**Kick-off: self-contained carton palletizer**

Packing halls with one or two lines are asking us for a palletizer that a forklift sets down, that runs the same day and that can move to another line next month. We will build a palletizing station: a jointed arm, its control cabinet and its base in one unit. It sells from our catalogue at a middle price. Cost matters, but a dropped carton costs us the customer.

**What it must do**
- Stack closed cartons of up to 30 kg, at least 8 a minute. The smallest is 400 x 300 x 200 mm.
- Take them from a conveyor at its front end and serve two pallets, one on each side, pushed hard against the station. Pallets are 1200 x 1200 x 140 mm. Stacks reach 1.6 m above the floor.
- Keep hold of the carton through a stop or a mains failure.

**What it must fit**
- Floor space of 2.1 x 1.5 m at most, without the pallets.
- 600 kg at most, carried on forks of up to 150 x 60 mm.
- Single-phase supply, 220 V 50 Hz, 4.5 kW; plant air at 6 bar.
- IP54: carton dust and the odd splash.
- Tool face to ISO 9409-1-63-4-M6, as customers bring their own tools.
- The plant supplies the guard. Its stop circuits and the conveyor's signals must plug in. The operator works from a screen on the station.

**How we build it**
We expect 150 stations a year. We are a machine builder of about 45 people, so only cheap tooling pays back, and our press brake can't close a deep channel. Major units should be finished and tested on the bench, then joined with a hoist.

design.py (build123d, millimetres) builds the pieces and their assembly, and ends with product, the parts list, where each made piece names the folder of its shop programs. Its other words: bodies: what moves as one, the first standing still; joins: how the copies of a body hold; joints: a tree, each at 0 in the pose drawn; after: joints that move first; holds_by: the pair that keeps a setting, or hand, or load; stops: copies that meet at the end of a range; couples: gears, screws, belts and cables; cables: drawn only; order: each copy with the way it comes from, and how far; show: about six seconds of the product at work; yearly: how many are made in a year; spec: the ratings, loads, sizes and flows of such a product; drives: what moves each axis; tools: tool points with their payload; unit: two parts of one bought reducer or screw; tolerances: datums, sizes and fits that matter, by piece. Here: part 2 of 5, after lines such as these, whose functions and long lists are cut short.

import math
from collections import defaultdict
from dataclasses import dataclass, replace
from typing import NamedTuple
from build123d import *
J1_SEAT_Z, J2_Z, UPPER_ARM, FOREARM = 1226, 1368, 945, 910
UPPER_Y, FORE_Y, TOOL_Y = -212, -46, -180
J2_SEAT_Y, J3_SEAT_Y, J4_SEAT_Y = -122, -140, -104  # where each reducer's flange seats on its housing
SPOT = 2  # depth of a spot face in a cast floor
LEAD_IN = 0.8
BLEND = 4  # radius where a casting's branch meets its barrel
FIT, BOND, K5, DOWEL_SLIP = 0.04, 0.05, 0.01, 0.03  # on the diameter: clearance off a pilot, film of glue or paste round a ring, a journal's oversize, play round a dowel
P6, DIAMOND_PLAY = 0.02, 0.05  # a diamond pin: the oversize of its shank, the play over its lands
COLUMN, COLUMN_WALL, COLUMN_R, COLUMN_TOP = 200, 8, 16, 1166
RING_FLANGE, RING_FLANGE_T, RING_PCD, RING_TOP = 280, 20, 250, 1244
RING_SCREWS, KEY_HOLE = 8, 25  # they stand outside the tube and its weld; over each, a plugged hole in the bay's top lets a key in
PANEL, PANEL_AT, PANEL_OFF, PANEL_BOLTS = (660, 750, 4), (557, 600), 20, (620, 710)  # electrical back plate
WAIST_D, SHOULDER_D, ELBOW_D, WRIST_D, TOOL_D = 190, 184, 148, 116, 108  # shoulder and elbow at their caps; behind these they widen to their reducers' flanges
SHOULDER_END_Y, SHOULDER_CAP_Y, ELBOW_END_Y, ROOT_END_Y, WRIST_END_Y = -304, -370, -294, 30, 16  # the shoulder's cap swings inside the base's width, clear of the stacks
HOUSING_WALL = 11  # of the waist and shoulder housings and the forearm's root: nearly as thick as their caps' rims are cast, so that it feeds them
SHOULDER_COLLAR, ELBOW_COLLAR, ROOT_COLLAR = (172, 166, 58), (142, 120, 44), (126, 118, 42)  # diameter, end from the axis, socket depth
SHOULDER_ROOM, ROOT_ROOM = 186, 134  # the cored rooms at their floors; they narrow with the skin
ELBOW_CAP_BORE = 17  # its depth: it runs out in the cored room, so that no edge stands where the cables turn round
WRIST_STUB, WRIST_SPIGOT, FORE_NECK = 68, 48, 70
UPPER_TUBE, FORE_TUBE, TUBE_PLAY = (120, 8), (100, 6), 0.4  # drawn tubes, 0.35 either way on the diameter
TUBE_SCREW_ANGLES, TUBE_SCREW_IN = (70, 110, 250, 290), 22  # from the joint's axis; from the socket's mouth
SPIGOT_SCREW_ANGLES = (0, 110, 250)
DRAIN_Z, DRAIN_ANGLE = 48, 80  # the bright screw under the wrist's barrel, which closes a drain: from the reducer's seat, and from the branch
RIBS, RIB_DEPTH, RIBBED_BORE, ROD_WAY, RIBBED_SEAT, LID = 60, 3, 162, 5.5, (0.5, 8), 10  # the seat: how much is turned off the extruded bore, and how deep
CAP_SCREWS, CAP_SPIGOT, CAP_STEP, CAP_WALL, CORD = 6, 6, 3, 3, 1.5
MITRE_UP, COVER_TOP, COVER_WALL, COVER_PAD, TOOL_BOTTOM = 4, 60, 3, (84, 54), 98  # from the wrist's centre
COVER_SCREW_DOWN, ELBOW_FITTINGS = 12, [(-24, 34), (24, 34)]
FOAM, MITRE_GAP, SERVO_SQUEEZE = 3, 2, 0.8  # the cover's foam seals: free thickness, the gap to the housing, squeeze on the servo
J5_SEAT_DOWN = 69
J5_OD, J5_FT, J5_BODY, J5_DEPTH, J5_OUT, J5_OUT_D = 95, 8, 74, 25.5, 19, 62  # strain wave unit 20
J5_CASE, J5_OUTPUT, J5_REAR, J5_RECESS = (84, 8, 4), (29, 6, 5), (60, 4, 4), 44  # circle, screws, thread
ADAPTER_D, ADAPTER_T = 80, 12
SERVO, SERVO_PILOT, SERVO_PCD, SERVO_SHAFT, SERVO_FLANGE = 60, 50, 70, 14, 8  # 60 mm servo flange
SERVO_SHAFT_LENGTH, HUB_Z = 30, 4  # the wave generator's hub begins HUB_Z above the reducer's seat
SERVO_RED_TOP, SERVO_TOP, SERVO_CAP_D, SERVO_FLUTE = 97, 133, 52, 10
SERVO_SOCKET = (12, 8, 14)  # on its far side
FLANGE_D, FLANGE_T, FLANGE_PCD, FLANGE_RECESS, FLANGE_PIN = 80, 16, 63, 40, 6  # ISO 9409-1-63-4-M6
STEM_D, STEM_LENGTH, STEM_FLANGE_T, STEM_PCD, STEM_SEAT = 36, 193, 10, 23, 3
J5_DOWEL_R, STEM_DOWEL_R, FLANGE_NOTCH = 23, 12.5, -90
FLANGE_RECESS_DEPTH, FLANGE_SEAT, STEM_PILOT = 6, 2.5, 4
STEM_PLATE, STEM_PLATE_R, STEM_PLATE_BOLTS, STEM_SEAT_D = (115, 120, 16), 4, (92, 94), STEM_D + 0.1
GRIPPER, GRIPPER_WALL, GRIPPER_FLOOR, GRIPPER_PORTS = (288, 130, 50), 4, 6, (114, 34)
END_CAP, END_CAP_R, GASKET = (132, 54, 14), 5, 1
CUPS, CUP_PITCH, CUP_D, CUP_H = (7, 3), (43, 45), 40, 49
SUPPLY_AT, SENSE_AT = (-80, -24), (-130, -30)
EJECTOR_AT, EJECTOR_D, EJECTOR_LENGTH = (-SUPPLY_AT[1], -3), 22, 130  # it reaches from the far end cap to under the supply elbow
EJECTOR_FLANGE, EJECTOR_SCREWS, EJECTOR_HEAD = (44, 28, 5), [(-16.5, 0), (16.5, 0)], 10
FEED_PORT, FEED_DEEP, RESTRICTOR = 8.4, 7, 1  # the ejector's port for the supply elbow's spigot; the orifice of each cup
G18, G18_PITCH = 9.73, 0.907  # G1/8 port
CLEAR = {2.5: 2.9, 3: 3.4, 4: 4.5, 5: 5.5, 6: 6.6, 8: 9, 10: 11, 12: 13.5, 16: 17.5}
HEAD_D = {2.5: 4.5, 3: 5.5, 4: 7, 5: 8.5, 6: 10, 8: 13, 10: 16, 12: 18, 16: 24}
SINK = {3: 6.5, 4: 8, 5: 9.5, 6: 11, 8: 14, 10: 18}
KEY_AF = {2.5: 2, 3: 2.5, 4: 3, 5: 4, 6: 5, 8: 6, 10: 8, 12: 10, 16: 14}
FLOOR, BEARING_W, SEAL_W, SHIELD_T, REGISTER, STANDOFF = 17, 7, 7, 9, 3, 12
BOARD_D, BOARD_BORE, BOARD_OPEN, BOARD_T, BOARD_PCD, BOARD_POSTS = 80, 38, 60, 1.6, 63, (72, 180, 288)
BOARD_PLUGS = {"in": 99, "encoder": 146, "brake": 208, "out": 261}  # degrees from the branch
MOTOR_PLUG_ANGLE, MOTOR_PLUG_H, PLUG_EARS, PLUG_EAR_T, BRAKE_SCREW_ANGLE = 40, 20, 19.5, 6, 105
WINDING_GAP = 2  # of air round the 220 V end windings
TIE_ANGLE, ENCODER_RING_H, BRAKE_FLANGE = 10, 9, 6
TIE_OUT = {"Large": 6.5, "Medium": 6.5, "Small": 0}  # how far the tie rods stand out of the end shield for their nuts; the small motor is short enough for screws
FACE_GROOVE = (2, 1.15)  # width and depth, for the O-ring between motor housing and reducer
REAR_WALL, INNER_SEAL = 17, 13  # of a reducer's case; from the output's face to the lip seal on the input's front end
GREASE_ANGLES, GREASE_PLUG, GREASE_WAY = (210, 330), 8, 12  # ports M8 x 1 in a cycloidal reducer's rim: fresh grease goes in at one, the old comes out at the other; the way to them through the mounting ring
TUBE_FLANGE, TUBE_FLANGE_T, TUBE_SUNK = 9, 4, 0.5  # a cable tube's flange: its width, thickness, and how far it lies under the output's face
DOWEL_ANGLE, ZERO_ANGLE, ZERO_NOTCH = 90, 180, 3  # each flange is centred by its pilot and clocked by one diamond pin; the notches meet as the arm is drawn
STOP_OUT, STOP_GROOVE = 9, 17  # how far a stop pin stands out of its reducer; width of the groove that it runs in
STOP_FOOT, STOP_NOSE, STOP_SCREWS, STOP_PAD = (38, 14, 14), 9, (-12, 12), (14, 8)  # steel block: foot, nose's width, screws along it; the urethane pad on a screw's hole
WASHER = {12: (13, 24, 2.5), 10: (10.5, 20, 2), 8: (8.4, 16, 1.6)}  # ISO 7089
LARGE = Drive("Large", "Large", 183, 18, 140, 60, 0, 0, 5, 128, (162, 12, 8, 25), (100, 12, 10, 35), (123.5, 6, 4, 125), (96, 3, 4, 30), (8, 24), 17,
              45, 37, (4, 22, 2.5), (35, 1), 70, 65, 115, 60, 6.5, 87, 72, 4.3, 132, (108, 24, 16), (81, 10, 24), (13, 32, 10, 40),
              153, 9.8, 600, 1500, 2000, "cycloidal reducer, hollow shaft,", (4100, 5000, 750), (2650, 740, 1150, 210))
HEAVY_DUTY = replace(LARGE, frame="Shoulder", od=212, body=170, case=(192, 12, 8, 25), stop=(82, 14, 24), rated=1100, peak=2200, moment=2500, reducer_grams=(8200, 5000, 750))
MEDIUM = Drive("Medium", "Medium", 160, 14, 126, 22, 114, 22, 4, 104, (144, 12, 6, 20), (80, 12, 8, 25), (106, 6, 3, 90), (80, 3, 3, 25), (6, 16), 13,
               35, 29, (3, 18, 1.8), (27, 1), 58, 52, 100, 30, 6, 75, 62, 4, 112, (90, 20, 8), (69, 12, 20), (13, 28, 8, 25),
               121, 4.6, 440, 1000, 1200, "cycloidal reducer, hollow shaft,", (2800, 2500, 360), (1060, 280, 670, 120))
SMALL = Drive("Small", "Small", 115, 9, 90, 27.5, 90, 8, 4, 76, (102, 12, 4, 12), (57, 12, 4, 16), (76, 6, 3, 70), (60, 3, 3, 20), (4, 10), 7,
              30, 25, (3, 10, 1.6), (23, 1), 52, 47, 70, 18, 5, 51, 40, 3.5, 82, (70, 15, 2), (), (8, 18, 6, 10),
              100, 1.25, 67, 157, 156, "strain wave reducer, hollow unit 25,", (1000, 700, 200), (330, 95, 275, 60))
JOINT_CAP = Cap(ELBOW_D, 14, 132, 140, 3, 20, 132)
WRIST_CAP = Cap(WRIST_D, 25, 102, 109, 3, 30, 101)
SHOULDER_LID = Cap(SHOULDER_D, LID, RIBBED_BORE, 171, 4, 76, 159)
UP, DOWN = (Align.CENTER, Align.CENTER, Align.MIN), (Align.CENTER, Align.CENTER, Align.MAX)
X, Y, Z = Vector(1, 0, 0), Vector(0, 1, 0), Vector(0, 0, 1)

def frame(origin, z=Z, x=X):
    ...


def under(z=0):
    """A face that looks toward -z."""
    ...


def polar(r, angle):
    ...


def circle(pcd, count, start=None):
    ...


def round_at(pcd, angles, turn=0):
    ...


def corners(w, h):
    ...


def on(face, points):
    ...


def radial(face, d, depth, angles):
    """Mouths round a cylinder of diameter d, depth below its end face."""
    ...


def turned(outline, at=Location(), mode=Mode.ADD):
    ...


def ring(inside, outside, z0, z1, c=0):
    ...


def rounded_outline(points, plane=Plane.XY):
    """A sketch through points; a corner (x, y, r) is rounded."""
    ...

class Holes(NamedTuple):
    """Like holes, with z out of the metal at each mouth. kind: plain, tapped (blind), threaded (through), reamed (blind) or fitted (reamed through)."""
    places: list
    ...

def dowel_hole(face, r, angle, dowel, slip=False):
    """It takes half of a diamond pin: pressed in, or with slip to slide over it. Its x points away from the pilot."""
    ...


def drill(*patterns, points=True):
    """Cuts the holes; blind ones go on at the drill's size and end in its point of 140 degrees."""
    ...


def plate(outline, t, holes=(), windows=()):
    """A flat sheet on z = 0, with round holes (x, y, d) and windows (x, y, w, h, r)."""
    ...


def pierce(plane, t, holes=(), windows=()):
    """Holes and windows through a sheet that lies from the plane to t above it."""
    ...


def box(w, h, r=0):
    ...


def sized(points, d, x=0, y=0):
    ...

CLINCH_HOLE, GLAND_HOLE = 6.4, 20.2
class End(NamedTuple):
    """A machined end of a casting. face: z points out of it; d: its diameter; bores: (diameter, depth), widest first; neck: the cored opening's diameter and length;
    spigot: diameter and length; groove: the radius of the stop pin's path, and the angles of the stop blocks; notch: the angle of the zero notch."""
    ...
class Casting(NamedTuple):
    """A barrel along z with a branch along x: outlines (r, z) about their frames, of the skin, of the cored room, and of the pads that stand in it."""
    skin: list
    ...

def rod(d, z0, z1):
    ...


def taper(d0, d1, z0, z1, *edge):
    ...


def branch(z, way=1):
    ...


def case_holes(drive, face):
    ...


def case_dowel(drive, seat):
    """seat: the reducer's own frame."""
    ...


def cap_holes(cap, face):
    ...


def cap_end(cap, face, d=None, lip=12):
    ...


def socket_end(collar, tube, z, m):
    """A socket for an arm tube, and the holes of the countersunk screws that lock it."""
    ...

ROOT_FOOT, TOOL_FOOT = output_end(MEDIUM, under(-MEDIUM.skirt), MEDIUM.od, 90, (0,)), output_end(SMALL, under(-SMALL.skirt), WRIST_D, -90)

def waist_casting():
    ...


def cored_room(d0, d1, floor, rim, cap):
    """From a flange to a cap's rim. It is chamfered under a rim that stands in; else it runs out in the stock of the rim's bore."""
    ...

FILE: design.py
def motor_casting(drive, d, length, z, collar, cap, room, flange_t, m, lip=12):
    """Shoulder and elbow: the drive bolts on at z = 0, the cap closes the far end, the upper arm's tube stands in the branch. room: its diameter at either end; lip: the depth of the cap's bore."""
    socket, screws = socket_end(collar, UPPER_TUBE, z, m)
    skin = [(Location(), taper(drive.od, d, 0, length)), (branch(z), rod(collar[0], 0, collar[1]))]
    ends = [End(under(), drive.od, ((drive.body, flange_t + 0.5),), (drive.body - 6, flange_t)), socket, cap_end(cap, Pos(0, 0, length), lip=lip)]
    return Casting(skin, [(Location(), cored_room(*room, flange_t, length - 12, cap))], ends, [case_holes(drive, under()), screws, cap_holes(cap, Pos(0, 0, length)), case_dowel(drive, Location())])


def root_casting():
    out = J3_SEAT_Y - MEDIUM.face
    z, length = FORE_Y - out, ROOT_END_Y - out
    socket, screws = socket_end(ROOT_COLLAR, FORE_TUBE, z, 6)
    skin = [(Location(), taper(MEDIUM.od, ELBOW_D, -MEDIUM.skirt, length)), (branch(z), rod(ROOT_COLLAR[0], 0, ROOT_COLLAR[1]))]
    room = [(Location(), cored_room(ROOT_ROOM, ELBOW_D - 2 * HOUSING_WALL, MEDIUM.link_floor + SPOT, length - 12, JOINT_CAP))]
    ends = [ROOT_FOOT.end, socket._replace(neck=(FORE_NECK, ROOT_COLLAR[1])), cap_end(JOINT_CAP, Pos(0, 0, length))]
    return Casting(skin, room, ends, [ROOT_FOOT.screws, screws, cap_holes(JOINT_CAP, Pos(0, 0, length)), ROOT_FOOT.dowel, *ROOT_FOOT.stop_screws], [ROOT_FOOT.spots])


def wrist_casting():
    z, length, reach = FORE_Y - J4_SEAT_Y, WRIST_END_Y - J4_SEAT_Y, WRIST_STUB + WRIST_SPIGOT
    face, spigot = branch(z) * Pos(0, 0, reach), FORE_TUBE[0] - 2 * FORE_TUBE[1] - TUBE_PLAY
    skin = [(Location(), rod(WRIST_D, 0, length)), (branch(z), rod(FORE_TUBE[0], 0, reach))]
    room = [(Location(), ring(0, WRIST_D - 17, 15, length - 4, 2))]
    ends = [End(under(), WRIST_D, ((SMALL.body, 15.5),), (SMALL.body - 5, 15)), End(face, FORE_TUBE[0], (), (FORE_NECK, reach), (spigot, WRIST_SPIGOT)),
            End(Pos(0, 0, length), WRIST_D, ((WRIST_CAP.opening, CAP_SPIGOT + 2),), (WRIST_D - 21, 4))]
    screws = Holes(radial(face, spigot, WRIST_SPIGOT / 2, SPIGOT_SCREW_ANGLES), 6, 9, "threaded")
    drain = Holes(radial(Pos(0, 0, DRAIN_Z), WRIST_D, 0, [DRAIN_ANGLE]), 5, 9, "threaded")
    return Casting(skin, room, ends, [case_holes(SMALL, under()), screws, cap_holes(WRIST_CAP, Pos(0, 0, length)), case_dowel(SMALL, Location()), drain])


TOOL_OFF = J4_SEAT_Y + SMALL.face - TOOL_Y  # from the wrist reducer's output to the tool axis
TOOL_BORE = TOOL_D - 16
MITRE = frame((MITRE_GAP * math.sqrt(2) - MITRE_UP, 0, TOOL_OFF), (-1, 0, 1), Y)  # the slanted mouth that the black cover closes


def tool_casting():
    axis, deep = branch(TOOL_OFF), TOOL_BOTTOM - J5_SEAT_DOWN
    face = axis * Pos(0, 0, TOOL_BOTTOM)
    seat = face * Pos(0, 0, -deep)
    skin = [(Location(), taper(WRIST_D, TOOL_D - 2, -SMALL.skirt, TOOL_OFF)), (axis, rod(TOOL_D, -COVER_TOP, TOOL_BOTTOM))]
    room = [(Location(), ring(0, SMALL.out_d, SMALL.link_floor + SPOT, TOOL_OFF, 2)), (axis, ring(0, TOOL_BORE, -COVER_TOP, J5_SEAT_DOWN - 14, 3))]
    ends = [TOOL_FOOT.end, End(face, TOOL_D, ((J5_OD + 1, deep), (J5_BODY, deep + 14.5)), (J5_BODY - 5, deep + 14), notch=(ZERO_ANGLE,))]
    holes = [TOOL_FOOT.screws, Holes(on(seat, circle(*J5_CASE[:2])), J5_CASE[2], 9, "tapped"), Holes(radial(axis * Pos(0, 0, COVER_SCREW_DOWN), TOOL_D, 0, (90, 270)), CLEAR[3], 9, cone=7.4),
             TOOL_FOOT.dowel, dowel_hole(seat, J5_CASE[0] / 2, -DOWEL_ANGLE, SMALL.dowel)]
    return Casting(skin, room, ends, holes, [TOOL_FOOT.spots])


WAIST, ROOT, WRIST, TOOL = waist_casting(), root_casting(), wrist_casting(), tool_casting()
SHOULDER = motor_casting(HEAVY_DUTY, SHOULDER_D, J2_SEAT_Y - SHOULDER_END_Y, J2_SEAT_Y - UPPER_Y, SHOULDER_COLLAR, SHOULDER_LID, (SHOULDER_ROOM, SHOULDER_D - 2 * HOUSING_WALL), 26, 8)
ELBOW = motor_casting(MEDIUM, ELBOW_D, J3_SEAT_Y - ELBOW_END_Y, J3_SEAT_Y - UPPER_Y, ELBOW_COLLAR, JOINT_CAP, (ELBOW_D - 14, ELBOW_D - 14), 20, 8, ELBOW_CAP_BORE)


def stop_groove(end):
    """The pin's way round, and a pocket in its floor for each block."""
    turned(ring(2 * end.groove[0] - STOP_GROOVE, 2 * end.groove[0] + STOP_GROOVE, -STOP_OUT, 0), end.face, Mode.SUBTRACT)
    for at in end.blocks():
        with BuildSketch(Plane(at)) as pocket:
            SlotOverall(*STOP_FOOT[:2])
        extrude(pocket.sketch, STOP_FOOT[2], dir=Plane(at).z_dir, mode=Mode.SUBTRACT)


def zero_notch(face, r, angle, deep=2):
    """From the radius r out through the rim of a face."""
    with BuildSketch(Plane(face * Rot(0, 0, angle))) as notch, Locations((r + 15, 0)):
        SlotOverall(30, ZERO_NOTCH)
    extrude(notch.sketch, deep, dir=-Plane(face).z_dir, mode=Mode.SUBTRACT)


def cast_skin(casting):
    """Barrel and branches, blended where they meet. The blend is laid on a longer barrel, since it may run out over an end."""
    (_, barrel), *branches = casting.skin
    (r0, z0), (r1, z1) = barrel[1:3]
    over = 5 * BLEND * all(r < r1 for _, outline in branches for r, _ in outline)
    flare = over * (r0 - r1) / (z1 - z0)
    turned(taper(2 * (r0 + flare), 2 * (r1 - flare), z0 - over, z1 + over))
    for at, outline in branches:
        turned(outline, at)
    fillet(edges().filter_by(GeomType.BSPLINE), BLEND)
    if over:
        for z in (z0 - over, z1):
            turned(rod(2 * r0 + over, z, z + over), mode=Mode.SUBTRACT)
        for at, outline in casting.skin:
            turned(outline, at)


def cast_room(casting):
    with BuildPart(mode=Mode.PRIVATE) as room:
        for bodies, mode in ((casting.room, Mode.ADD), (casting.pads, Mode.SUBTRACT)):
            for at, outline in bodies:
                turned(outline, at, mode)
    return room.part


def cast_and_machine(casting):
    cast_skin(casting)
    add(cast_room(casting), mode=Mode.SUBTRACT)
    for end in casting.ends:
        turned(rod(end.neck[0], -end.neck[1], 0), end.face, Mode.SUBTRACT)
        above = 0
        for d, depth in end.bores:
            turned([(0, -above), (d / 2 + LEAD_IN, -above), (d / 2, -above - LEAD_IN), (d / 2, -depth), (0, -depth)], end.face, Mode.SUBTRACT)
            above = depth
        if end.spigot:
            d, length = end.spigot
            turned([(d / 2 - LEAD_IN, 0), (end.d / 2 + 1, 0), (end.d / 2 + 1, -length), (d / 2, -length), (d / 2, -LEAD_IN)], end.face, Mode.SUBTRACT)
        if end.groove:
            stop_groove(end)
        for angle in end.notch:
            zero_notch(end.face, end.d / 2 - ZERO_NOTCH, angle)
    drill(*casting.holes, *casting.spots)


def make_waist_housing():
    with BuildPart() as housing:
        cast_and_machine(WAIST)
    return housing.part


def make_shoulder_housing():
    with BuildPart() as housing:
        cast_and_machine(SHOULDER)
    return housing.part


def make_elbow_housing():
    with BuildPart() as housing:
        cast_and_machine(ELBOW)
    return housing.part


def make_forearm_root():
    with BuildPart() as housing:
        cast_and_machine(ROOT)
    return housing.part


def make_wrist_housing():
    with BuildPart() as housing:
        cast_and_machine(WRIST)
    return housing.part


def make_tool_housing():
    with BuildPart() as housing:
        cast_and_machine(TOOL)
        split(bisect_by=Plane(MITRE), keep=Keep.BOTTOM)
    return housing.part


STOP_BLOCK_HOLES = Holes(on(Pos(0, 0, STOP_FOOT[2]), [(x, 0) for x in STOP_SCREWS]), CLEAR[6], STOP_FOOT[2], sink=(SINK[6], 10.5))
STOP_BLOCK = (STOP_FOOT[0] - 0.1, STOP_FOOT[1] - 0.1, STOP_FOOT[2] + STOP_OUT - 0.5)  # over all, with its play in the pocket


def make_stop_block():
    length, width, height = STOP_BLOCK
    with BuildPart() as block:
        with BuildSketch():
            SlotOverall(length, width)
        extrude(amount=STOP_FOOT[2])
        chamfer(block.faces().sort_by(Axis.Z)[0].edges(), 0.5)
        with Locations((0, 0, STOP_FOOT[2])):
            Box(STOP_NOSE, width, height - STOP_FOOT[2], align=UP)
        drill(STOP_BLOCK_HOLES)
    return block.part


# ================================================================ ring, tubes and caps
RING_SEAT, RING_H = J1_SEAT_Z - COLUMN_TOP, RING_TOP - COLUMN_TOP
RING_OUTLINE = [(LARGE.body / 2 + 2, 0), (RING_FLANGE / 2 - FIT, 0, 1), (RING_FLANGE / 2 - FIT, RING_FLANGE_T, 1), (WAIST_D / 2, RING_FLANGE_T, 1), (WAIST_D / 2, RING_H, 0.5),
                (LARGE.od / 2 + 0.5, RING_H, 0.5), (LARGE.od / 2 + 0.5, RING_SEAT), (LARGE.body / 2, RING_SEAT, LEAD_IN), (LARGE.body / 2, RING_SEAT - 22), (LARGE.body / 2 + 2, RING_SEAT - 24)]
RING_HOLES = [case_holes(LARGE, Pos(0, 0, RING_SEAT)), Holes(on(Pos(0, 0, RING_FLANGE_T), circle(RING_PCD, RING_SCREWS)), CLEAR[12], RING_FLANGE_T), case_dowel(LARGE, under(RING_SEAT)),
              dowel_hole(under(), RING_PCD / 2, -DOWEL_ANGLE, LARGE.dowel, True),
              Holes(radial(Pos(0, 0, RING_SEAT + LARGE.ft), WAIST_D, LARGE.ft / 2, [-a for a in GREASE_ANGLES]), GREASE_WAY, (WAIST_D - LARGE.od) / 2),
              Holes(radial(Pos(0, 0, RING_H), WAIST_D, 2 * ZERO_NOTCH, [ZERO_ANGLE]), ZERO_NOTCH, (WAIST_D - LARGE.od) / 2)]  # the last is the waist's zero mark
UPPER_START, FORE_START = SHOULDER_COLLAR[1] - SHOULDER_COLLAR[2], ROOT_COLLAR[1] - ROOT_COLLAR[2]
UPPER_LENGTH, FORE_LENGTH = UPPER_ARM - UPPER_START - ELBOW_COLLAR[1] + ELBOW_COLLAR[2], FOREARM - FORE_START - WRIST_STUB
UPPER_HOLES = [Holes(radial(Pos(0, 0, z), UPPER_TUBE[0], 0, TUBE_SCREW_ANGLES), 8, UPPER_TUBE[1] + 1, "threaded")
               for z in (SHOULDER_COLLAR[2] - TUBE_SCREW_IN, UPPER_LENGTH - ELBOW_COLLAR[2] + TUBE_SCREW_IN)]
FORE_HOLES = [Holes(radial(Pos(0, 0, ROOT_COLLAR[2] - TUBE_SCREW_IN), FORE_TUBE[0], 0, TUBE_SCREW_ANGLES), 6, FORE_TUBE[1] + 1, "threaded"),
              Holes(radial(Pos(0, 0, FORE_LENGTH), FORE_TUBE[0], WRIST_SPIGOT / 2, SPIGOT_SCREW_ANGLES), CLEAR[6], FORE_TUBE[1] + 1, cone=14.4)]
RIBBED_LENGTH = SHOULDER_END_Y - SHOULDER_CAP_Y - LID - GASKET


def make_mounting_ring():
    with BuildPart() as mount:
        turned(RING_OUTLINE)
        drill(*RING_HOLES)
    return mount.part


def make_upper_arm_tube():
    with BuildPart() as tube:
        turned(ring(UPPER_TUBE[0] - 2 * UPPER_TUBE[1], UPPER_TUBE[0], 0, UPPER_LENGTH))
        drill(*UPPER_HOLES)
    return tube.part


def make_forearm_tube():
    with BuildPart() as tube:
        turned(ring(FORE_TUBE[0] - 2 * FORE_TUBE[1], FORE_TUBE[0], 0, FORE_LENGTH))
        drill(*FORE_HOLES)
    return tube.part


def ribbed_outline():
    r, step = SHOULDER_D / 2, 360 / RIBS
    return [polar(radius, step * (k + share)) for k in range(RIBS) for radius, share in ((r, -0.25), (r, 0.25), (r - RIB_DEPTH, 0.33), (r - RIB_DEPTH, 0.67))]


def ribbed_seat():
    r, (step, depth) = RIBBED_BORE / 2, RIBBED_SEAT
    return [(r + 0.6, RIBBED_LENGTH), (r, RIBBED_LENGTH - 1.6), (r, RIBBED_LENGTH - depth), (r - step, RIBBED_LENGTH - depth - step)]


def make_ribbed_cover():
    with BuildPart() as cover:
        with BuildSketch():
            Polygon(*ribbed_outline(), align=None)
            Circle(RIBBED_BORE / 2 - RIBBED_SEAT[0], mode=Mode.SUBTRACT)
            with Locations(*circle(SHOULDER_LID.pcd, CAP_SCREWS, 30)):
                Circle(ROD_WAY / 2, mode=Mode.SUBTRACT)
        extrude(amount=RIBBED_LENGTH)
        turned([(0, RIBBED_LENGTH), *ribbed_seat(), (0, RIBBED_LENGTH - sum(RIBBED_SEAT))], mode=Mode.SUBTRACT)
    return cover.part


def make_cover_gasket():
    with BuildPart() as gasket:
        turned(ring(RIBBED_BORE - 2, SHOULDER_D - 2 * RIB_DEPTH + 2, 0, GASKET))
        pierce(Plane.XY, GASKET, sized(circle(SHOULDER_LID.pcd, CAP_SCREWS, 30), CLEAR[SHOULDER_LID.thread]))
    return gasket.part


def cap_groove(cap):
    """The O-ring's groove in the spigot: root diameter, and its two flanks."""
    return cap.opening - 1.6 * CORD, -CAP_SPIGOT + 2, -CAP_SPIGOT + 4


def cap_outline(cap):
    r, spigot, rim, boss = cap.d / 2, cap.opening / 2 - 0.1, cap.height - CAP_STEP, cap.boss / 2
    root, z0, z1 = cap_groove(cap)
    hollow = min(spigot - 3, boss - 2)
    return [(0, cap.height - CAP_WALL), (hollow, cap.height - CAP_WALL), (hollow, -CAP_SPIGOT), (spigot, -CAP_SPIGOT, 0.6), (spigot, z0), (root / 2, z0), (root / 2, z1), (spigot, z1), (spigot, 0),
            (r, 0, 0.4), (r, rim, 0.6), (boss, rim), (boss, cap.height, 1), (0, cap.height)]


def cap_screw_holes(cap):
    return Holes(on(Pos(0, 0, cap.height - CAP_STEP), circle(cap.pcd, CAP_SCREWS, 30)), CLEAR[cap.thread], cap.height - CAP_STEP)


def cap_jacking_holes(cap):
    """Two of its own screws, turned in here, lift it off its greased O-ring."""
    rim = cap.height - CAP_STEP
    return Holes(on(Pos(0, 0, rim), circle(cap.pcd, 2, 0)), cap.thread, rim, "threaded", sink=(cap.thread + 1, rim - 8) if rim > 12 else ())


def make_cap(cap):
    with BuildPart() as lid:
        turned(cap_outline(cap))
        drill(cap_screw_holes(cap), cap_jacking_holes(cap))
    return lid.part


INSERT_R = TOOL_BORE / 2 - 0.4


def servo_section(grow, z):
    """The servo's body, grown all round, with a flute in each corner for a screw."""
    a, b, r = SERVO / 2 + grow, SERVO / 2 - SERVO_FLUTE + grow, SERVO_FLUTE / 2 - grow
    quarter = [(a, b), (b, b, r), (b, a)]
    return rounded_outline([(*tuple(Vector(x, y).rotate(Axis.Z, 90 * k))[:2], *radius) for k in range(4) for x, y, *radius in quarter], Plane.XY.offset(z))


COVER_MITRE = Plane((0, 0, MITRE_UP), z_dir=(0, -1, 1))


def make_tool_motor_cover():
    """About the wrist's centre, upright."""
    r, (pad, pad_h) = TOOL_D / 2, COVER_PAD
    with BuildPart() as cover:
        turned([(0, -COVER_TOP), (r, -COVER_TOP), (r, COVER_TOP, 1.5), (0, COVER_TOP)])
        with Locations((0, -r / 2 - 0.25, COVER_TOP)):  # flat front for the air fittings
            Box(pad, r + 0.5, pad_h, align=DOWN)
        fillet(cover.edges().filter_by(Axis.Z).group_by(Axis.Y)[0].filter_by(lambda e: abs(e.center().X) > pad / 2 - 1), 8)
        turned(rod(TOOL_D - 2 * COVER_WALL, -COVER_TOP, COVER_TOP - COVER_WALL), mode=Mode.SUBTRACT)
        with BuildSketch(Plane.XY.offset(COVER_TOP - COVER_WALL)), Locations((0, (COVER_WALL - r) / 2 - 0.25)):
            RectangleRounded(pad - 2 * COVER_WALL, r + 0.5 - COVER_WALL, 8 - COVER_WALL)
        extrude(amount=2 * COVER_WALL - pad_h, mode=Mode.SUBTRACT)
        split(bisect_by=COVER_MITRE, keep=Keep.TOP)
        for turn in (0, 180):  # tabs that reach into the housing
            with BuildSketch(Plane.XZ.rotated((0, 0, turn))):
                Polygon((INSERT_R - 5, -COVER_SCREW_DOWN - 7), (INSERT_R - 0.4, -COVER_SCREW_DOWN - 7), (INSERT_R - 0.4, 11), (r - 2, 11), (r - 2, 20), (INSERT_R - 5, 15), align=None)
            extrude(amount=6, both=True)
        drill(Holes(radial(Pos(0, 0, -COVER_SCREW_DOWN), 2 * INSERT_R, 0, (0, 180)), 4, 6))
        extrude(servo_section(0.5, COVER_TOP), -COVER_WALL, dir=Z, mode=Mode.SUBTRACT)
        pierce(Plane.XZ.offset(r + 0.5 - COVER_WALL - 4), COVER_WALL + 4, sized(ELBOW_FITTINGS, 12.4))
    return cover.part


def make_mitre_seal():
    """Foam strip on the cover's slanted edge, at its free thickness."""
    with BuildPart() as seal:
        turned(ring(TOOL_D - 2 * COVER_WALL, TOOL_D, -2 * COVER_TOP, 2 * COVER_TOP))
        split(bisect_by=COVER_MITRE, keep=Keep.BOTTOM)
        split(bisect_by=COVER_MITRE.offset(-FOAM), keep=Keep.TOP)
    return seal.part


def make_servo_seal():  # foam collar under the cover's roof, at its free width
    with BuildPart() as seal:
        extrude(servo_section(FOAM - SERVO_SQUEEZE, COVER_TOP - COVER_WALL), 2 * FOAM, dir=-Z)
        extrude(servo_section(-SERVO_SQUEEZE, COVER_TOP - COVER_WALL), 2 * FOAM, dir=-Z, mode=Mode.SUBTRACT)
    return seal.part


# ================================================================ made pieces of the drives
def motor_housing_outline(d):
    z, end = d.depth, d.can_end
    return [(d.seal / 2, z - REGISTER, 0.5), (d.seal / 2 + 3 - FIT / 2, z - REGISTER, 0.5), (d.seal / 2 + 3 - FIT / 2, z), (d.can / 2, z, 0.5), (d.can / 2, end, 0.4),
            (d.stator / 2 + BOND / 2, end, 0.5), (d.stator / 2 + BOND / 2, d.stack_z), (d.lead_r + WINDING_GAP, d.stack_z), (d.lead_r + WINDING_GAP, d.floor),
            (d.bearing / 2, d.floor, 0.5), (d.bearing / 2, d.floor - BEARING_W), (d.bearing / 2 - 2, d.floor - BEARING_W), (d.bearing / 2 - 2, z + SEAL_W), (d.seal / 2, z + SEAL_W)]


def tie_places(d, z):
    return on(Pos(0, 0, z), circle(*d.ties[:2], TIE_ANGLE))


def motor_housing_holes(d):
    """They run in its wall, so that it comes off the reducer with the stator in it."""
    return Holes(tie_places(d, d.can_end), CLEAR[d.ties[2]], d.can_end - d.depth)


def make_motor_housing(d):
    with BuildPart() as housing:
        turned(motor_housing_outline(d))
        turned(ring(d.face_seal, d.face_seal + 2 * FACE_GROOVE[0], d.depth, d.depth + FACE_GROOVE[1]), mode=Mode.SUBTRACT)
        drill(motor_housing_holes(d))
    return housing.part


def end_shield_outline(d):
    z, seat, spigot = d.can_end, d.can_end - REGISTER + BEARING_W + 1, d.stator / 2
    return [(d.bearing / 2, z - REGISTER, 0.5), (spigot, z - REGISTER, 0.5), (spigot, z), (d.can / 2, z, 0.4), (d.can / 2, d.brake_z, 0.4),
            (d.bearing / 2 - 2, d.brake_z, 0.4), (d.bearing / 2 - 2, seat), (d.bearing / 2, seat)]


def end_shield_holes(d):
    back = Pos(0, 0, d.brake_z)
    return [Holes(tie_places(d, d.brake_z), CLEAR[d.ties[2]], SHIELD_T),
            Holes(on(back, circle(*d.brake_screws[:2], BRAKE_SCREW_ANGLE)), d.brake_screws[2], 7, "tapped"),
            Holes(on(back, round_at(d.ties[0], (-PLUG_EARS, PLUG_EARS), MOTOR_PLUG_ANGLE)), 2.5, SHIELD_T, "threaded")]


def make_end_shield(d):
    with BuildPart() as shield:
        turned(end_shield_outline(d))
        with BuildSketch(Plane(Pos(0, 0, d.brake_z) * Rot(0, 0, MOTOR_PLUG_ANGLE))), Locations((d.lead_r - d.plug[2] / 2 + 20, 0)):  # it slips over the motor's leads
            SlotOverall(40, d.plug[2])
        extrude(amount=-SHIELD_T - REGISTER, mode=Mode.SUBTRACT)
        drill(*end_shield_holes(d))
    return shield.part


def rotor_shaft_outline(d):
    r, j, rear = d.shaft / 2 - FIT / 2, (d.journal + K5) / 2, d.can_end - REGISTER
    seat = d.rotor_bore / 2 - BOND / 2
    return [(d.bore / 2, d.shaft_z), (r, d.shaft_z, 0.5), (r, d.floor - BEARING_W), (j, d.floor - BEARING_W, 0.5), (j, d.floor), (j + 1.5, d.floor), (j + 1.5, d.stack_z - 3),
            (seat + 2, d.stack_z - 3, 0.4), (seat + 2, d.stack_z), (seat, d.stack_z), (seat, d.stack_z + d.stack, 0.6), (j + 1.5, d.stack_z + d.stack), (j + 1.5, rear), (j, rear),
            (j, rear + BEARING_W, 0.5), (r, rear + BEARING_W), (r, d.back + ENCODER_RING_H, 0.5), (d.bore / 2, d.back + ENCODER_RING_H)]


def key_seat(d, z):
    """On the floor of a keyway: x along the shaft, z outward."""
    return frame((d.shaft / 2 - d.key[2], 0, z), X, Z)


def make_rotor_shaft(d):
    with BuildPart() as shaft:
        turned(rotor_shaft_outline(d))
        with BuildSketch(*[Plane(key_seat(d, z)) for z in d.keys]):
            SlotOverall(d.key[1], d.key[0])
        extrude(amount=d.key[0], mode=Mode.SUBTRACT)
    return shaft.part


def cable_tube_outline(d):
    """Its flange, on z = 0, sits in the reducer's output and keeps it square in the rotor shaft."""
    r, bore, rim = d.tube[0] / 2, d.tube[0] / 2 - d.tube[1], d.tube[0] / 2 + TUBE_FLANGE - FIT / 2
    return [(bore, 0), (rim, 0, 0.3), (rim, TUBE_FLANGE_T, 0.4), (r, TUBE_FLANGE_T), (r, d.tube_length, 0.3), (bore, d.tube_length)]


def cable_tube_holes(d):
    return Holes(on(under(), circle(d.tube[0] + TUBE_FLANGE, 3)), CLEAR[3], TUBE_FLANGE_T, cone=7)


def make_cable_tube(d):
    with BuildPart() as tube:
        turned(cable_tube_outline(d))
        drill(cable_tube_holes(d))
    return tube.part


def make_joint_board():
    """A sector round the cable bore, open toward the branch."""
    with BuildPart() as board:
        with BuildSketch():
            Circle(BOARD_D / 2)
            Circle(BOARD_BORE / 2, mode=Mode.SUBTRACT)
            Polygon((0, 0), polar(2 * BOARD_D, -BOARD_OPEN), polar(2 * BOARD_D, BOARD_OPEN), align=None, mode=Mode.SUBTRACT)
            with Locations(*[polar(BOARD_PCD / 2, a) for a in BOARD_POSTS]):
                Circle(1.6, mode=Mode.SUBTRACT)
        extrude(amount=BOARD_T)
    return board.part


# ================================================================ tool axis and gripper
ADAPTER_OUTLINE = [(15, -REGISTER, 0.4), (J5_RECESS / 2 - FIT / 2, -REGISTER, 0.5), (J5_RECESS / 2 - FIT / 2, 0), (ADAPTER_D / 2, 0, 0.5), (ADAPTER_D / 2, ADAPTER_T, 0.5),
                   (SERVO_PILOT / 2, ADAPTER_T, 0.5), (SERVO_PILOT / 2, ADAPTER_T - 4), (15, ADAPTER_T - 4)]
ADAPTER_HOLES = [Holes(on(Pos(0, 0, ADAPTER_T), circle(*J5_REAR[:2], 0)), CLEAR[4], ADAPTER_T, sink=(7.5, 4.5)), Holes(on(Pos(0, 0, ADAPTER_T), circle(SERVO_PCD, 4)), 5, ADAPTER_T, "threaded")]
FLANGE_OUTLINE = [(0, -FLANGE_RECESS_DEPTH), (FLANGE_RECESS / 2, -FLANGE_RECESS_DEPTH), (FLANGE_RECESS / 2, 0, 0.5), (FLANGE_D / 2, 0, 0.6),
                  (FLANGE_D / 2, -FLANGE_T - FLANGE_SEAT, 0.5), (J5_OUT_D / 2, -FLANGE_T - FLANGE_SEAT, 0.5), (J5_OUT_D / 2, -FLANGE_T), (0, -FLANGE_T)]
FLANGE_HOLES = [Holes(on(Pos(0, 0, -FLANGE_RECESS_DEPTH), circle(*J5_OUTPUT[:2])), CLEAR[5], FLANGE_T - FLANGE_RECESS_DEPTH, sink=(9, 5)), Holes(on(Pos(), circle(FLANGE_PCD, 4)), 6, 11.5, "tapped"),
                Holes(on(Pos(), [(FLANGE_PCD / 2, 0)]), FLANGE_PIN, 7, "reamed"), dowel_hole(under(-FLANGE_T), J5_DOWEL_R, 0, SMALL.dowel)]
STEM_OUTLINE = [(0, -STEM_PILOT), (FLANGE_RECESS / 2 - FIT / 2, -STEM_PILOT, 0.6), (FLANGE_RECESS / 2 - FIT / 2, 0), (FLANGE_D / 2, 0, 0.5), (FLANGE_D / 2, STEM_FLANGE_T, 0.6), (STEM_D / 2, STEM_FLANGE_T, 3),
                (STEM_D / 2, STEM_LENGTH, 0.6), (0, STEM_LENGTH)]
STEM_HOLES = [Holes(on(Pos(0, 0, STEM_LENGTH), circle(STEM_PCD, 4)), 6, 15, "tapped"), Holes(on(under(), circle(FLANGE_PCD, 4)), CLEAR[6], STEM_FLANGE_T),
              Holes(on(under(), [(FLANGE_PCD / 2, 0)]), FLANGE_PIN + DOWEL_SLIP, 5.5, "reamed"), dowel_hole(Pos(0, 0, STEM_LENGTH), STEM_DOWEL_R, 0, SMALL.dowel, True)]

STEM_PLATE_HOLES = [Holes(on(under(), circle(STEM_PCD, 4)), CLEAR[6], STEM_PLATE[2], sink=(SINK[6], 6.5)),
                    Holes(on(Pos(0, 0, STEM_PLATE[2]), corners(*STEM_PLATE_BOLTS)), CLEAR[6], STEM_PLATE[2], sink=(SINK[6], 6.5)),
                    dowel_hole(Pos(0, 0, STEM_PLATE[2] - STEM_SEAT), STEM_DOWEL_R, 0, SMALL.dowel)]
CUP_POINTS = [((i - (CUPS[0] - 1) / 2) * CUP_PITCH[0], (j - (CUPS[1] - 1) / 2) * CUP_PITCH[1]) for j in range(CUPS[1]) for i in range(CUPS[0])]
GRIPPER_ENDS = [frame((s * GRIPPER[0] / 2, 0, 0), X * s, Y * s) for s in (-1, 1)]
GRIPPER_HOLES = [Holes(on(under(-GRIPPER[2] / 2), CUP_POINTS), G18, GRIPPER_FLOOR, "threaded"), Holes(on(Pos(0, 0, GRIPPER[2] / 2), [SUPPLY_AT, SENSE_AT]), G18, GRIPPER_WALL + 1, "threaded"),
                 Holes(on(Pos(0, 0, GRIPPER[2] / 2), corners(*STEM_PLATE_BOLTS)), 6, 12.5, "tapped"), *[Holes(on(end, corners(*GRIPPER_PORTS)), 4, 12, "tapped") for end in GRIPPER_ENDS]]
END_CAP_HOLES = Holes(on(Pos(0, 0, END_CAP[2]), corners(*GRIPPER_PORTS)), CLEAR[4], END_CAP[2], sink=(SINK[4], 4.5))


def make_servo_adapter():
    with BuildPart() as adapter:
        turned(ADAPTER_OUTLINE)
        drill(*ADAPTER_HOLES)
    return adapter.part


def make_tool_flange():
    """Its ISO 9409-1-63-4-M6 face lies on z = 0."""
    with BuildPart() as flange_:
        turned(FLANGE_OUTLINE)
        drill(*FLANGE_HOLES)
        zero_notch(Location(), FLANGE_D / 2 - ZERO_NOTCH, FLANGE_NOTCH)
    return flange_.part


def make_tool_stem():
    with BuildPart() as stem:
        turned(STEM_OUTLINE)
        drill(*STEM_HOLES)
    return stem.part


def make_stem_plate():
    w, h, t = STEM_PLATE
    with BuildPart() as foot:
        plate(box(w, h, STEM_PLATE_R), t)
        r = STEM_SEAT_D / 2
        turned([(0, t), (r + 0.5, t), (r, t - 0.5), (r, t - STEM_SEAT), (0, t - STEM_SEAT)], mode=Mode.SUBTRACT)
        drill(*STEM_PLATE_HOLES)
    return foot.part


def gripper_section():
    """The extrusion's outline, with two grooves in each side, and its vacuum chamber."""
    w, h = GRIPPER[1] / 2, GRIPPER[2] / 2
    side = [(w, -h, 2), *[p for z in (-4, 13) for p in ((w, z - 1.5), (w - 1.2, z - 1), (w - 1.2, z + 1), (w, z + 1.5))], (w, h, 2)]
    chamber = [(w - 14, -h + GRIPPER_FLOOR, 1), (w - 14, -h + 13, 2), (w - GRIPPER_WALL, -h + 13, 2), (w - GRIPPER_WALL, h - 17, 2), (w - 25, h - 17, 3), (w - 25, h - GRIPPER_WALL - 1, 3)]
    return [half + [(-y, z, *r) for y, z, *r in reversed(half)] for half in (side, chamber)]


def make_gripper_body():
    outside, chamber = gripper_section()
    with BuildPart() as body:
        extrude(rounded_outline(outside, Plane.YZ), GRIPPER[0] / 2, both=True)
        extrude(rounded_outline(chamber, Plane.YZ), GRIPPER[0] / 2, both=True, mode=Mode.SUBTRACT)
        drill(*GRIPPER_HOLES)
    return body.part


EJECTOR_HOLES = [Holes([Pos(*EJECTOR_AT, END_CAP[2])], EJECTOR_D, END_CAP[2]), Holes(on(Pos(*EJECTOR_AT, END_CAP[2]), EJECTOR_SCREWS), 4, 8.5, "tapped")]
END_CAP_POCKET, END_CAP_EDGE = (92, 30, 6, 10), 3  # lightens it from the inside: sizes, radius, depth; the outer edge's chamfer


def end_cap_blank():
    plate(box(*END_CAP[:2], END_CAP_R), END_CAP[2])
    chamfer(faces().sort_by(Axis.Z)[-1].edges(), END_CAP_EDGE)
    drill(END_CAP_HOLES)


def make_gripper_end_cap():
    with BuildPart() as cap:
        end_cap_blank()
        pierce(Plane.XY, END_CAP_POCKET[3], windows=[(0, 0, *END_CAP_POCKET[:3])])
    return cap.part


def make_ejector_end_cap():
    with BuildPart() as cap:
        end_cap_blank()
        drill(*EJECTOR_HOLES)
    return cap.part


def make_gripper_gasket():
    with BuildPart() as gasket:
        plate(box(*GRIPPER[1:], 3), GASKET, sized(corners(*GRIPPER_PORTS), CLEAR[4]), [(0, 0, *END_CAP_POCKET[:3])])
    return gasket.part


# ================================================================ standard parts
def hexagon(across, z0, z1, mode=Mode.ADD):
    with BuildSketch(Plane.XY.offset(z0)) as flats:
        RegularPolygon(across / 2, 6, major_radius=False)
    extrude(flats.sketch, z1 - z0, mode=mode)


def shank(m, length):
    return [(0, -length), (m / 2, -length, min(0.6, m / 8)), (m / 2, 0)]


def make_cap_screw(m, length):
    with BuildPart() as screw:
        turned([*shank(m, length), (HEAD_D[m] / 2, 0), (HEAD_D[m] / 2, m, m / 10), (0, m)])
        hexagon(KEY_AF[m], 0.45 * m, m, Mode.SUBTRACT)
    return screw.part


def make_button_screw(m, length):
    r, h = {4: 3.8, 5: 4.75, 6: 5.25}[m], 0.55 * m
    with BuildPart() as screw:
        turned([*shank(m, length), (r, 0), (r, 0.15 * h), (0.9 * r, 0.4 * h), (0.4 * r + 0.5, h), (0, h)])
        hexagon(KEY_AF[m] - 1, 0.35 * h, h, Mode.SUBTRACT)
    return screw.part


def make_countersunk_screw(m, length):
    with BuildPart() as screw:
        turned([*shank(m, length)[:2], (m / 2, -0.62 * m), (1.12 * m, 0), (0, 0)])
        hexagon({3: 2, 6: 4, 8: 5}[m], -0.44 * m, 0, Mode.SUBTRACT)
    return screw.part


def make_set_screw(m, length):
    with BuildPart() as screw:
        turned([*shank(m, length), (0, 0)])
        hexagon(m / 2, -0.39 * length, 0, Mode.SUBTRACT)
    return screw.part


def make_hex_bolt(m, length):
    across, h = {10: (16, 6.4), 12: (18, 7.5), 16: (24, 10)}[m]
    with BuildPart() as bolt:
        turned([*shank(m, length), (0, 0)])
        hexagon(across, 0, h)
    return bolt.part


def make_nut(m, across, h):
    with BuildPart() as nut:
        hexagon(across, 0, h)
        Hole(m / 2)
    return nut.part


def make_ring(inside, outside, z0, z1, c=0):
    with BuildPart() as part:
        turned(ring(inside, outside, z0, z1, c))
    return part.part


def make_tie_rod(m, length):
    with BuildPart() as stud:
        turned([*shank(m, length), (0, 0)])
    return stud.part


def make_clinch_nut():
    with BuildPart() as nut:
        turned([(2.5, -0.9), (CLINCH_HOLE / 2, -0.9), (CLINCH_HOLE / 2, 0), (4.35, 0), (4.35, 2), (2.5, 2)])
    return nut.part


def make_weld_spacer():
    return make_ring(8, 16, 0, PANEL_OFF, 0.5)


def make_washer(m):
    inside, outside, t = WASHER[m]
    return make_ring(inside, outside, 0, t)


def make_dowel(d, length):
    return make_ring(0, d, 0, length, d / 10)


def make_diamond_pin(d, length):
    """Its upper half is relieved to two narrow lands, at +y and -y."""
    shank, head, edge = (d + P6) / 2, (d - DIAMOND_PLAY) / 2, d / 10
    with BuildPart() as pin:
        turned([(0, 0), (shank, 0, edge), (shank, length / 2), (head, length / 2), (head, length, edge), (0, length)])
        with BuildSketch(Plane.XY.offset(length / 2)):
            Circle(d)
            Polygon((0.4 * d, 0), (0, 0.7 * d), (-0.4 * d, 0), (0, -0.7 * d), align=None, mode=Mode.SUBTRACT)
        extrude(amount=length / 2, mode=Mode.SUBTRACT)
    return pin.part


def make_key(d):
    with BuildPart() as key:
        with BuildSketch():
            SlotOverall(d.key[1], d.key[0])
        extrude(amount=d.key[0])
    return key.part


def make_standoff():
    with BuildPart() as post:
        hexagon(5.5, 0, STANDOFF)
        Cylinder(1.5, 6, align=DOWN)
        drill(Holes([Pos(0, 0, STANDOFF)], 3, 7))
    return post.part


def o_ring_size(cap):
    return round(cap_groove(cap)[0] - 0.1, 1)


def make_o_ring(inside):
    with BuildPart() as seal:
        Torus((inside + CORD) / 2, CORD / 2)
    return seal.part


# ================================================================ bought units of the drives
def reducer_holes(d):
    """Flange screws; threads for the motor housing, the link and the cable tube."""
    pcd, count, m, _ = d.case
    tube = [Pos(0, 0, d.tube_z + TUBE_FLANGE_T) * p for p in cable_tube_holes(d).places]
    return (Holes(on(under(-d.ft), circle(pcd, count)), CLEAR[m], d.ft, sink=(SINK[m] - 0.5, m + 0.5)), Holes(tie_places(d, d.depth), d.ties[2], d.ties[3] - TIE_OUT[d.size] - d.brake_z + d.depth + 2, "tapped"),
            Holes(on(under(d.face), circle(*d.output[:2])), d.output[2], d.output[3] - d.link_floor + 2, "tapped"), Holes(tube, 3, 7.2, "tapped"))


def grease_ports(d):
    """Their threads, and the ways on to the gearing. The strain wave unit is greased for life."""
    mouths = radial(Pos(), d.od, d.ft / 2, GREASE_ANGLES if d.stop else ())
    return Holes(mouths, GREASE_PLUG, 11, "tapped", fine=1), Holes(mouths, 5, (d.od - d.out_d) / 2)


def make_reducer_case(d):
    r, front = d.body / 2 - FIT / 2, -d.ft - d.nose
    nose = [(d.nose_d / 2, front, 1), (d.nose_d / 2, -d.ft)] if d.nose else []
    with BuildPart() as case:
        turned([(d.out_d / 2 + 0.4, front), *nose, (d.od / 2, -d.ft, 0.5), (d.od / 2, 0, 0.5), (r, 0), (r, d.depth, 1), (d.seal / 2 + 3, d.depth), (d.seal / 2 + 3, d.depth - REGISTER - 0.5),
                (d.sleeve / 2 + 0.4, d.depth - REGISTER - 0.5), (d.sleeve / 2 + 0.4, d.depth - REAR_WALL), (d.out_d / 2 + 0.4, d.depth - REAR_WALL)])
        drill(*reducer_holes(d)[:2], dowel_hole(Location(), d.case[0] / 2, DOWEL_ANGLE, d.dowel, True), points=False)
        zero_notch(under(-d.ft), d.case[0] / 2 - ZERO_NOTCH, ZERO_ANGLE)
        if d.stop:
            drill(Holes(on(under(-d.ft), [(d.stop[0], 0)]), d.stop[1], d.stop[2] - STOP_OUT), *grease_ports(d), points=False)
    return case.part


def make_reducer_output(d):
    bore, seat, end = d.tube[0] / 2 + 0.1, d.tube[0] / 2 + TUBE_FLANGE, d.depth - REAR_WALL - 0.4
    dowel = dowel_hole(under(d.face), d.output[0] / 2, -DOWEL_ANGLE, d.dowel, True)
    with BuildPart() as output:
        turned([(bore, d.tube_z + TUBE_FLANGE_T, 0.4), (seat, d.tube_z + TUBE_FLANGE_T), (seat, d.face, 0.4), (d.out_d / 2 - FIT / 2, d.face, 0.6), (d.out_d / 2 - FIT / 2, end),
                (d.sleeve / 2 + 0.4, end), (d.sleeve / 2 + 0.4, d.face + 12), (bore, d.face + 12)])
        turned(rod(d.sleeve + 6.8, end - 6, end), mode=Mode.SUBTRACT)
        turned(rod(d.seal, d.face + INNER_SEAL, d.face + INNER_SEAL + SEAL_W), mode=Mode.SUBTRACT)
        drill(*reducer_holes(d)[2:], dowel, points=False)
    return output.part


def keyway(d, z0, z1):
    with Locations((d.shaft / 2, 0, z0)):
        Box(2 * (d.key[0] - d.key[2] + 0.2), d.key[0], z1 - z0, align=UP, mode=Mode.SUBTRACT)


def make_reducer_input(d):
    top, collar = d.depth + SEAL_W + 1, d.depth - REAR_WALL - 0.2
    with BuildPart() as shaft:
        turned([(d.bore / 2, d.face + 12.4), (d.sleeve / 2, d.face + 12.4), (d.sleeve / 2, collar - 6), (d.sleeve / 2 + 3, collar - 6), (d.sleeve / 2 + 3, collar),
                (d.sleeve / 2, collar), (d.sleeve / 2, top, 0.6), (d.shaft / 2, top, 0.5), (d.shaft / 2, d.shaft_z - 1), (d.bore / 2, d.shaft_z - 1)])
        keyway(d, d.shaft_z + 1, top)
    return shaft.part


def make_shaft_seal(d):
    a, b = d.sleeve / 2, d.seal / 2
    with BuildPart() as seal:
        turned([(a, 2), (a + 2, 1), (a + 2, 5), (b - 1.5, 5), (b - 1.5, 0), (b, 0), (b, SEAL_W, 0.5), (a + 0.6, SEAL_W), (a, 3)])
    return seal.part


def race(d, play=0):
    """The inner ring's shoulder, with the row of balls as a ridge on it."""
    r, ball = d.journal / 2 + 0.14 * (d.bearing - d.journal) + play, 0.22 * (d.bearing - d.journal)
    return [(r, 2 - play), (r + ball, 2 - play), (r + ball, BEARING_W - 2 + play), (r, BEARING_W - 2 + play)]


def make_bearing_inner(d):
    shoulder = race(d)[0][0]
    with BuildPart() as inner:
        turned([(d.journal / 2, 0, 0.3), (shoulder, 0), *race(d), (shoulder, BEARING_W), (d.journal / 2, BEARING_W, 0.3)])
    return inner.part


def make_bearing_outer(d):
    a, b, shield = race(d, 0.03)[0][0], d.bearing / 2, d.bearing / 2 - 2.2
    with BuildPart() as outer:
        turned([(a, 0.4), (shield, 0.4), (shield, 0), (b, 0, 0.3), (b, BEARING_W, 0.3), (shield, BEARING_W), (shield, BEARING_W - 0.4), (a, BEARING_W - 0.4), *race(d, 0.03)[::-1]])
    return outer.part


def make_wave_washer(d):  # drawn flat at its fitted height
    return make_ring(d.bearing - 4.4, d.bearing - 0.4, 0, 1)


def make_stator(d):
    a, b, slots = d.gap_d / 2, d.stator / 2, 24 if d.stator > 90 else 18
    with BuildPart() as stator:
        turned([(a, 0), (a + 1.5, 0), (a + 1.5, -d.wind, 1.5), (b - d.rim, -d.wind, 1.5), (b - d.rim, 0), (b, 0), (b, d.stack), (b - d.rim, d.stack),
                (b - d.rim, d.stack + d.wind, 1.5), (a + 1.5, d.stack + d.wind, 1.5), (a + 1.5, d.stack), (a, d.stack)])
        with PolarLocations(a, slots):  # slot openings
            Box(2.4, 2, d.stack, align=UP, mode=Mode.SUBTRACT)
    return stator.part


def make_rotor(d):
    r = d.gap_d / 2 - 0.6
    with BuildPart() as rotor:
        turned(ring(d.rotor_bore, 2 * r, 0, d.stack))
        with PolarLocations(r, 20):  # gaps between the magnets
            Box(4, 1.2, d.stack, align=UP, mode=Mode.SUBTRACT)
    return rotor.part


def reader_holes(d):
    return Holes(on(Rot(0, 0, BOARD_PLUGS["encoder"]) * Pos(0, 0, d.back + 7), [(d.ring_d / 2 + 7, y) for y in (-7, 7)]), CLEAR[2.5], 7)


def brake_holes(d):
    """Its own screws; threads for the board's posts and the encoder's reader."""
    back, held = Pos(0, 0, d.back), BRAKE_FLANGE if d.magnet else d.brake[1]
    return (Holes(on(Pos(0, 0, d.brake_z + held), circle(*d.brake_screws[:2], BRAKE_SCREW_ANGLE)), CLEAR[d.brake_screws[2]], held),
            Holes(on(back, [polar(BOARD_PCD / 2, a) for a in BOARD_POSTS]), 3, 7, "tapped"), Holes([p * Pos(0, 0, -7) for p in reader_holes(d).places], 2.5, 6, "tapped"))


def make_brake(d):
    z, hub, disc = d.brake_z, d.shaft / 2 + 4.5, d.disc_r
    flange_ = [(d.brake[0] / 2, z + BRAKE_FLANGE, 0.5), (d.magnet / 2, z + BRAKE_FLANGE)] if d.magnet else []
    with BuildPart() as brake:
        turned([(hub, z), (d.brake[0] / 2, z, 0.5), *flange_, ((d.magnet or d.brake[0]) / 2, d.back, 0.8), (hub, d.back), (hub, z + 6.3), (disc, z + 6.3), (disc, z + 2.7), (hub, z + 2.7)])
        drill(*brake_holes(d), points=False)
    return brake.part


def make_brake_hub(d):
    z, hub = d.brake_z, d.shaft / 2 + 4
    with BuildPart() as rotor:
        turned([(d.shaft / 2, z + 1, 0.4), (hub, z + 1), (hub, z + 3), (d.disc_r - 0.5, z + 3), (d.disc_r - 0.5, z + 6), (hub, z + 6), (hub, d.back), (d.shaft / 2, d.back)])
        keyway(d, z, d.back)
    return rotor.part


def encoder_screw_hole(d):
    """In the hub, above the magnetic track."""
    return Holes(radial(Pos(0, 0, ENCODER_RING_H), d.ring_d, 2.5, [180]), 3, 5, "threaded")


def make_encoder_ring(d):
    with BuildPart() as magnet:
        turned(ring(d.shaft, d.ring_d, 0, ENCODER_RING_H, 0.4))
        drill(encoder_screw_hole(d))
    return magnet.part


def make_encoder_reader(d):
    with BuildPart() as reader:
        with Locations(Rot(0, 0, BOARD_PLUGS["encoder"]) * Pos(d.ring_d / 2 + 6, 0, d.back)):
            Box(11, 20, 7, align=UP)
        fillet(reader.edges().filter_by(Axis.Z), 1.5)
        drill(reader_holes(d))
    return reader.part


def make_motor_plug(d):
    """The socket hangs on the motor's leads and is screwed over their notch, beside the brake; drawn with its keyed plug."""
    deep, wide = d.plug[:2]
    with BuildPart() as plug:
        with BuildSketch(Plane.XY.offset(d.brake_z)):
            Circle(d.can / 2)
            Circle(d.plug_r - deep / 2, mode=Mode.SUBTRACT)
            Polygon((0, 0), *round_at(2 * d.can, (-PLUG_EARS - 4.5, PLUG_EARS + 4.5), MOTOR_PLUG_ANGLE), align=None, mode=Mode.INTERSECT)
        extrude(amount=PLUG_EAR_T)
        for z, h, less in ((0, 12, 0), (12, MOTOR_PLUG_H - 12, 1)):
            with Locations(Rot(0, 0, MOTOR_PLUG_ANGLE) * Pos(d.plug_r, 0, d.brake_z + z)):
                Box(deep - less, wide - less, h, align=UP)
        drill(plug_holes(d))
    return plug.part


def plug_holes(d):
    return Holes([p * Pos(0, 0, PLUG_EAR_T) for p in end_shield_holes(d)[2].places], CLEAR[2.5], PLUG_EAR_T)


def make_cable_bush(d):
    r = d.tube[0] / 2 - d.tube[1] - BOND
    with BuildPart() as bush:
        turned([(r - 0.5, -8), (r, -8), (r, 0), (d.tube[0] / 2, 0), (d.tube[0] / 2, 1.5), (r - 0.5, 1.5, 0.8)])
    return bush.part


def make_stop_pin(d):
    return make_ring(0, d.stop[1], 0, d.stop[2], 0.5)


def make_stop_pad():
    """Its stem is pushed into the hole over a stop block's screw."""
    d, h = STOP_PAD
    with BuildPart() as pad:
        turned([(0, -4), (SINK[6] / 2, -4, 0.6), (SINK[6] / 2, 0), (d / 2, 0), (d / 2, h, 0.8), (0, h)])
    return pad.part


J5_CASE_HOLES = Holes(on(under(-J5_FT), circle(*J5_CASE[:2])), CLEAR[J5_CASE[2]], J5_FT)
J5_REAR_HOLES = Holes(on(Pos(0, 0, J5_DEPTH), circle(*J5_REAR[:2], 0)), J5_REAR[2], 10, "tapped")
J5_OUTPUT_HOLES = Holes(on(under(-J5_OUT), circle(*J5_OUTPUT[:2])), J5_OUTPUT[2], 9, "tapped")
SERVO_Z = J5_DEPTH + ADAPTER_T - J5_SEAT_DOWN  # its flange, from the wrist's centre
SERVO_END_HOLE = Holes([under(-SERVO_SHAFT_LENGTH)], 5, 12.5, "tapped")  # DIN 332 centre hole M5
SERVO_HOLES = Holes(on(Pos(0, 0, SERVO_FLANGE), circle(SERVO_PCD, 4)), CLEAR[5], SERVO_FLANGE)


def make_tool_reducer_case():
    r = J5_BODY / 2 - FIT / 2
    with BuildPart() as case:
        turned([(J5_OUT_D / 2 + 0.4, 4 - J5_OUT), (r, 4 - J5_OUT, 0.8), (r, -J5_FT), (J5_OD / 2, -J5_FT, 0.5), (J5_OD / 2, 0, 0.5), (r, 0), (r, J5_DEPTH, 0.8), (J5_RECESS / 2, J5_DEPTH),
                (J5_RECESS / 2, J5_DEPTH - 3.5), (13.4, J5_DEPTH - 3.5), (13.4, 4), (J5_OUT_D / 2 + 0.4, 4)])
        drill(J5_CASE_HOLES, J5_REAR_HOLES, dowel_hole(Location(), J5_CASE[0] / 2, 0, SMALL.dowel, True), points=False)
    return case.part


def make_tool_reducer_output():
    with BuildPart() as output:
        turned(ring(0, J5_OUT_D - FIT, -J5_OUT, HUB_Z - 0.4, 0.5))
        turned(rod(12, HUB_Z - 6.5, HUB_Z), mode=Mode.SUBTRACT)  # room for the end screw's head
        drill(J5_OUTPUT_HOLES, dowel_hole(under(-J5_OUT), J5_DOWEL_R, 0, SMALL.dowel, True), points=False)
    return output.part


def make_tool_reducer_input():
    """An end screw draws its floor against the end of the servo's shaft."""
    floor, top = J5_DEPTH + ADAPTER_T - SERVO_SHAFT_LENGTH, J5_DEPTH + 2
    with BuildPart() as hub:
        turned([(CLEAR[5] / 2, HUB_Z), (13, HUB_Z, 0.5), (13, top, 0.5), (SERVO_SHAFT / 2, top, 0.5), (SERVO_SHAFT / 2, floor), (CLEAR[5] / 2, floor)])
        with Locations((SERVO_SHAFT / 2, 0, floor + 2)):  # keyway 5 wide
            Box(4.6, 5, J5_DEPTH, align=UP, mode=Mode.SUBTRACT)
    return hub.part


def make_servo_case():
    length = COVER_TOP - SERVO_Z
    with BuildPart() as case:
        plate(box(SERVO, SERVO, 5), SERVO_FLANGE)
        extrude(servo_section(0, 0), length, dir=Z)
        Cylinder(SERVO_PILOT / 2 - FIT / 2, 3, align=DOWN)
        with Locations((0, (SERVO + SERVO_SOCKET[1]) / 2, 4 - SERVO_Z)):  # socket with its plug
            Box(*SERVO_SOCKET)
        turned([(0, -3), (SERVO_SHAFT / 2 + 0.3, -3), (SERVO_SHAFT / 2 + 0.3, 12), (17, 12), (17, 60), (0, 60)], mode=Mode.SUBTRACT)
        drill(SERVO_HOLES)
    return case.part


def make_servo_rotor():
    with BuildPart() as rotor:
        turned([(0, -SERVO_SHAFT_LENGTH), (SERVO_SHAFT / 2 - 0.01, -SERVO_SHAFT_LENGTH, 0.6), (SERVO_SHAFT / 2 - 0.01, 12.4), (16.5, 12.4), (16.5, 59.6), (0, 59.6)])
        with BuildSketch(Plane(frame((4, 0, -19), X, Z))):  # its key, 5 x 5 x 16
            SlotOverall(16, 5)
        extrude(amount=5)
        drill(SERVO_END_HOLE, points=False)
    return rotor.part


def make_servo_encoder_housing():
    with BuildPart() as housing:
        extrude(servo_section(0, 0), SERVO_RED_TOP - COVER_TOP, dir=Z)
    return housing.part


def make_servo_encoder_cap():
    with BuildPart() as cap:
        Cylinder(SERVO_CAP_D / 2, SERVO_TOP - SERVO_RED_TOP, align=UP)
        fillet(cap.edges().sort_by(Axis.Z)[-1], 4)
    return cap.part


# ================================================================ air parts
SUPPLY_UP, SUPPLY_REACH, SENSE_UP, SENSE_REACH, ELBOW_OUT, ELBOW_DROP = 42, 46, 24, 24, 11, 22
EJECTOR_BODY = EJECTOR_D - 2
FEED_IN = GRIPPER[0] / 2 + SUPPLY_AT[0] + GASKET + END_CAP[2]  # from the ejector's flange to its port
SUPPLY_DOWN = GRIPPER[2] / 2 - EJECTOR_AT[1] - EJECTOR_BODY / 2 + FEED_DEEP - 0.5  # to the end of the supply elbow's spigot
FEED_SEAL, FEED_SEAL_UP = FEED_PORT - 1.6 * CORD, 2.2  # root of the O-ring's groove, and its middle above that end


def make_cup_nipple():
    with BuildPart() as nipple:
        turned([(0, -12), (4, -12), (4, 0), (G18 / 2, 0), (G18 / 2, 6, 0.5), (0, 6)])
        hexagon(14, -5, 0)
        turned([(0, -12), (2, -12), (2, 4), (RESTRICTOR / 2, 4.5), (RESTRICTOR / 2, 6), (0, 6)], mode=Mode.SUBTRACT)  # an open cup leaks 8 L/min
    return nipple.part
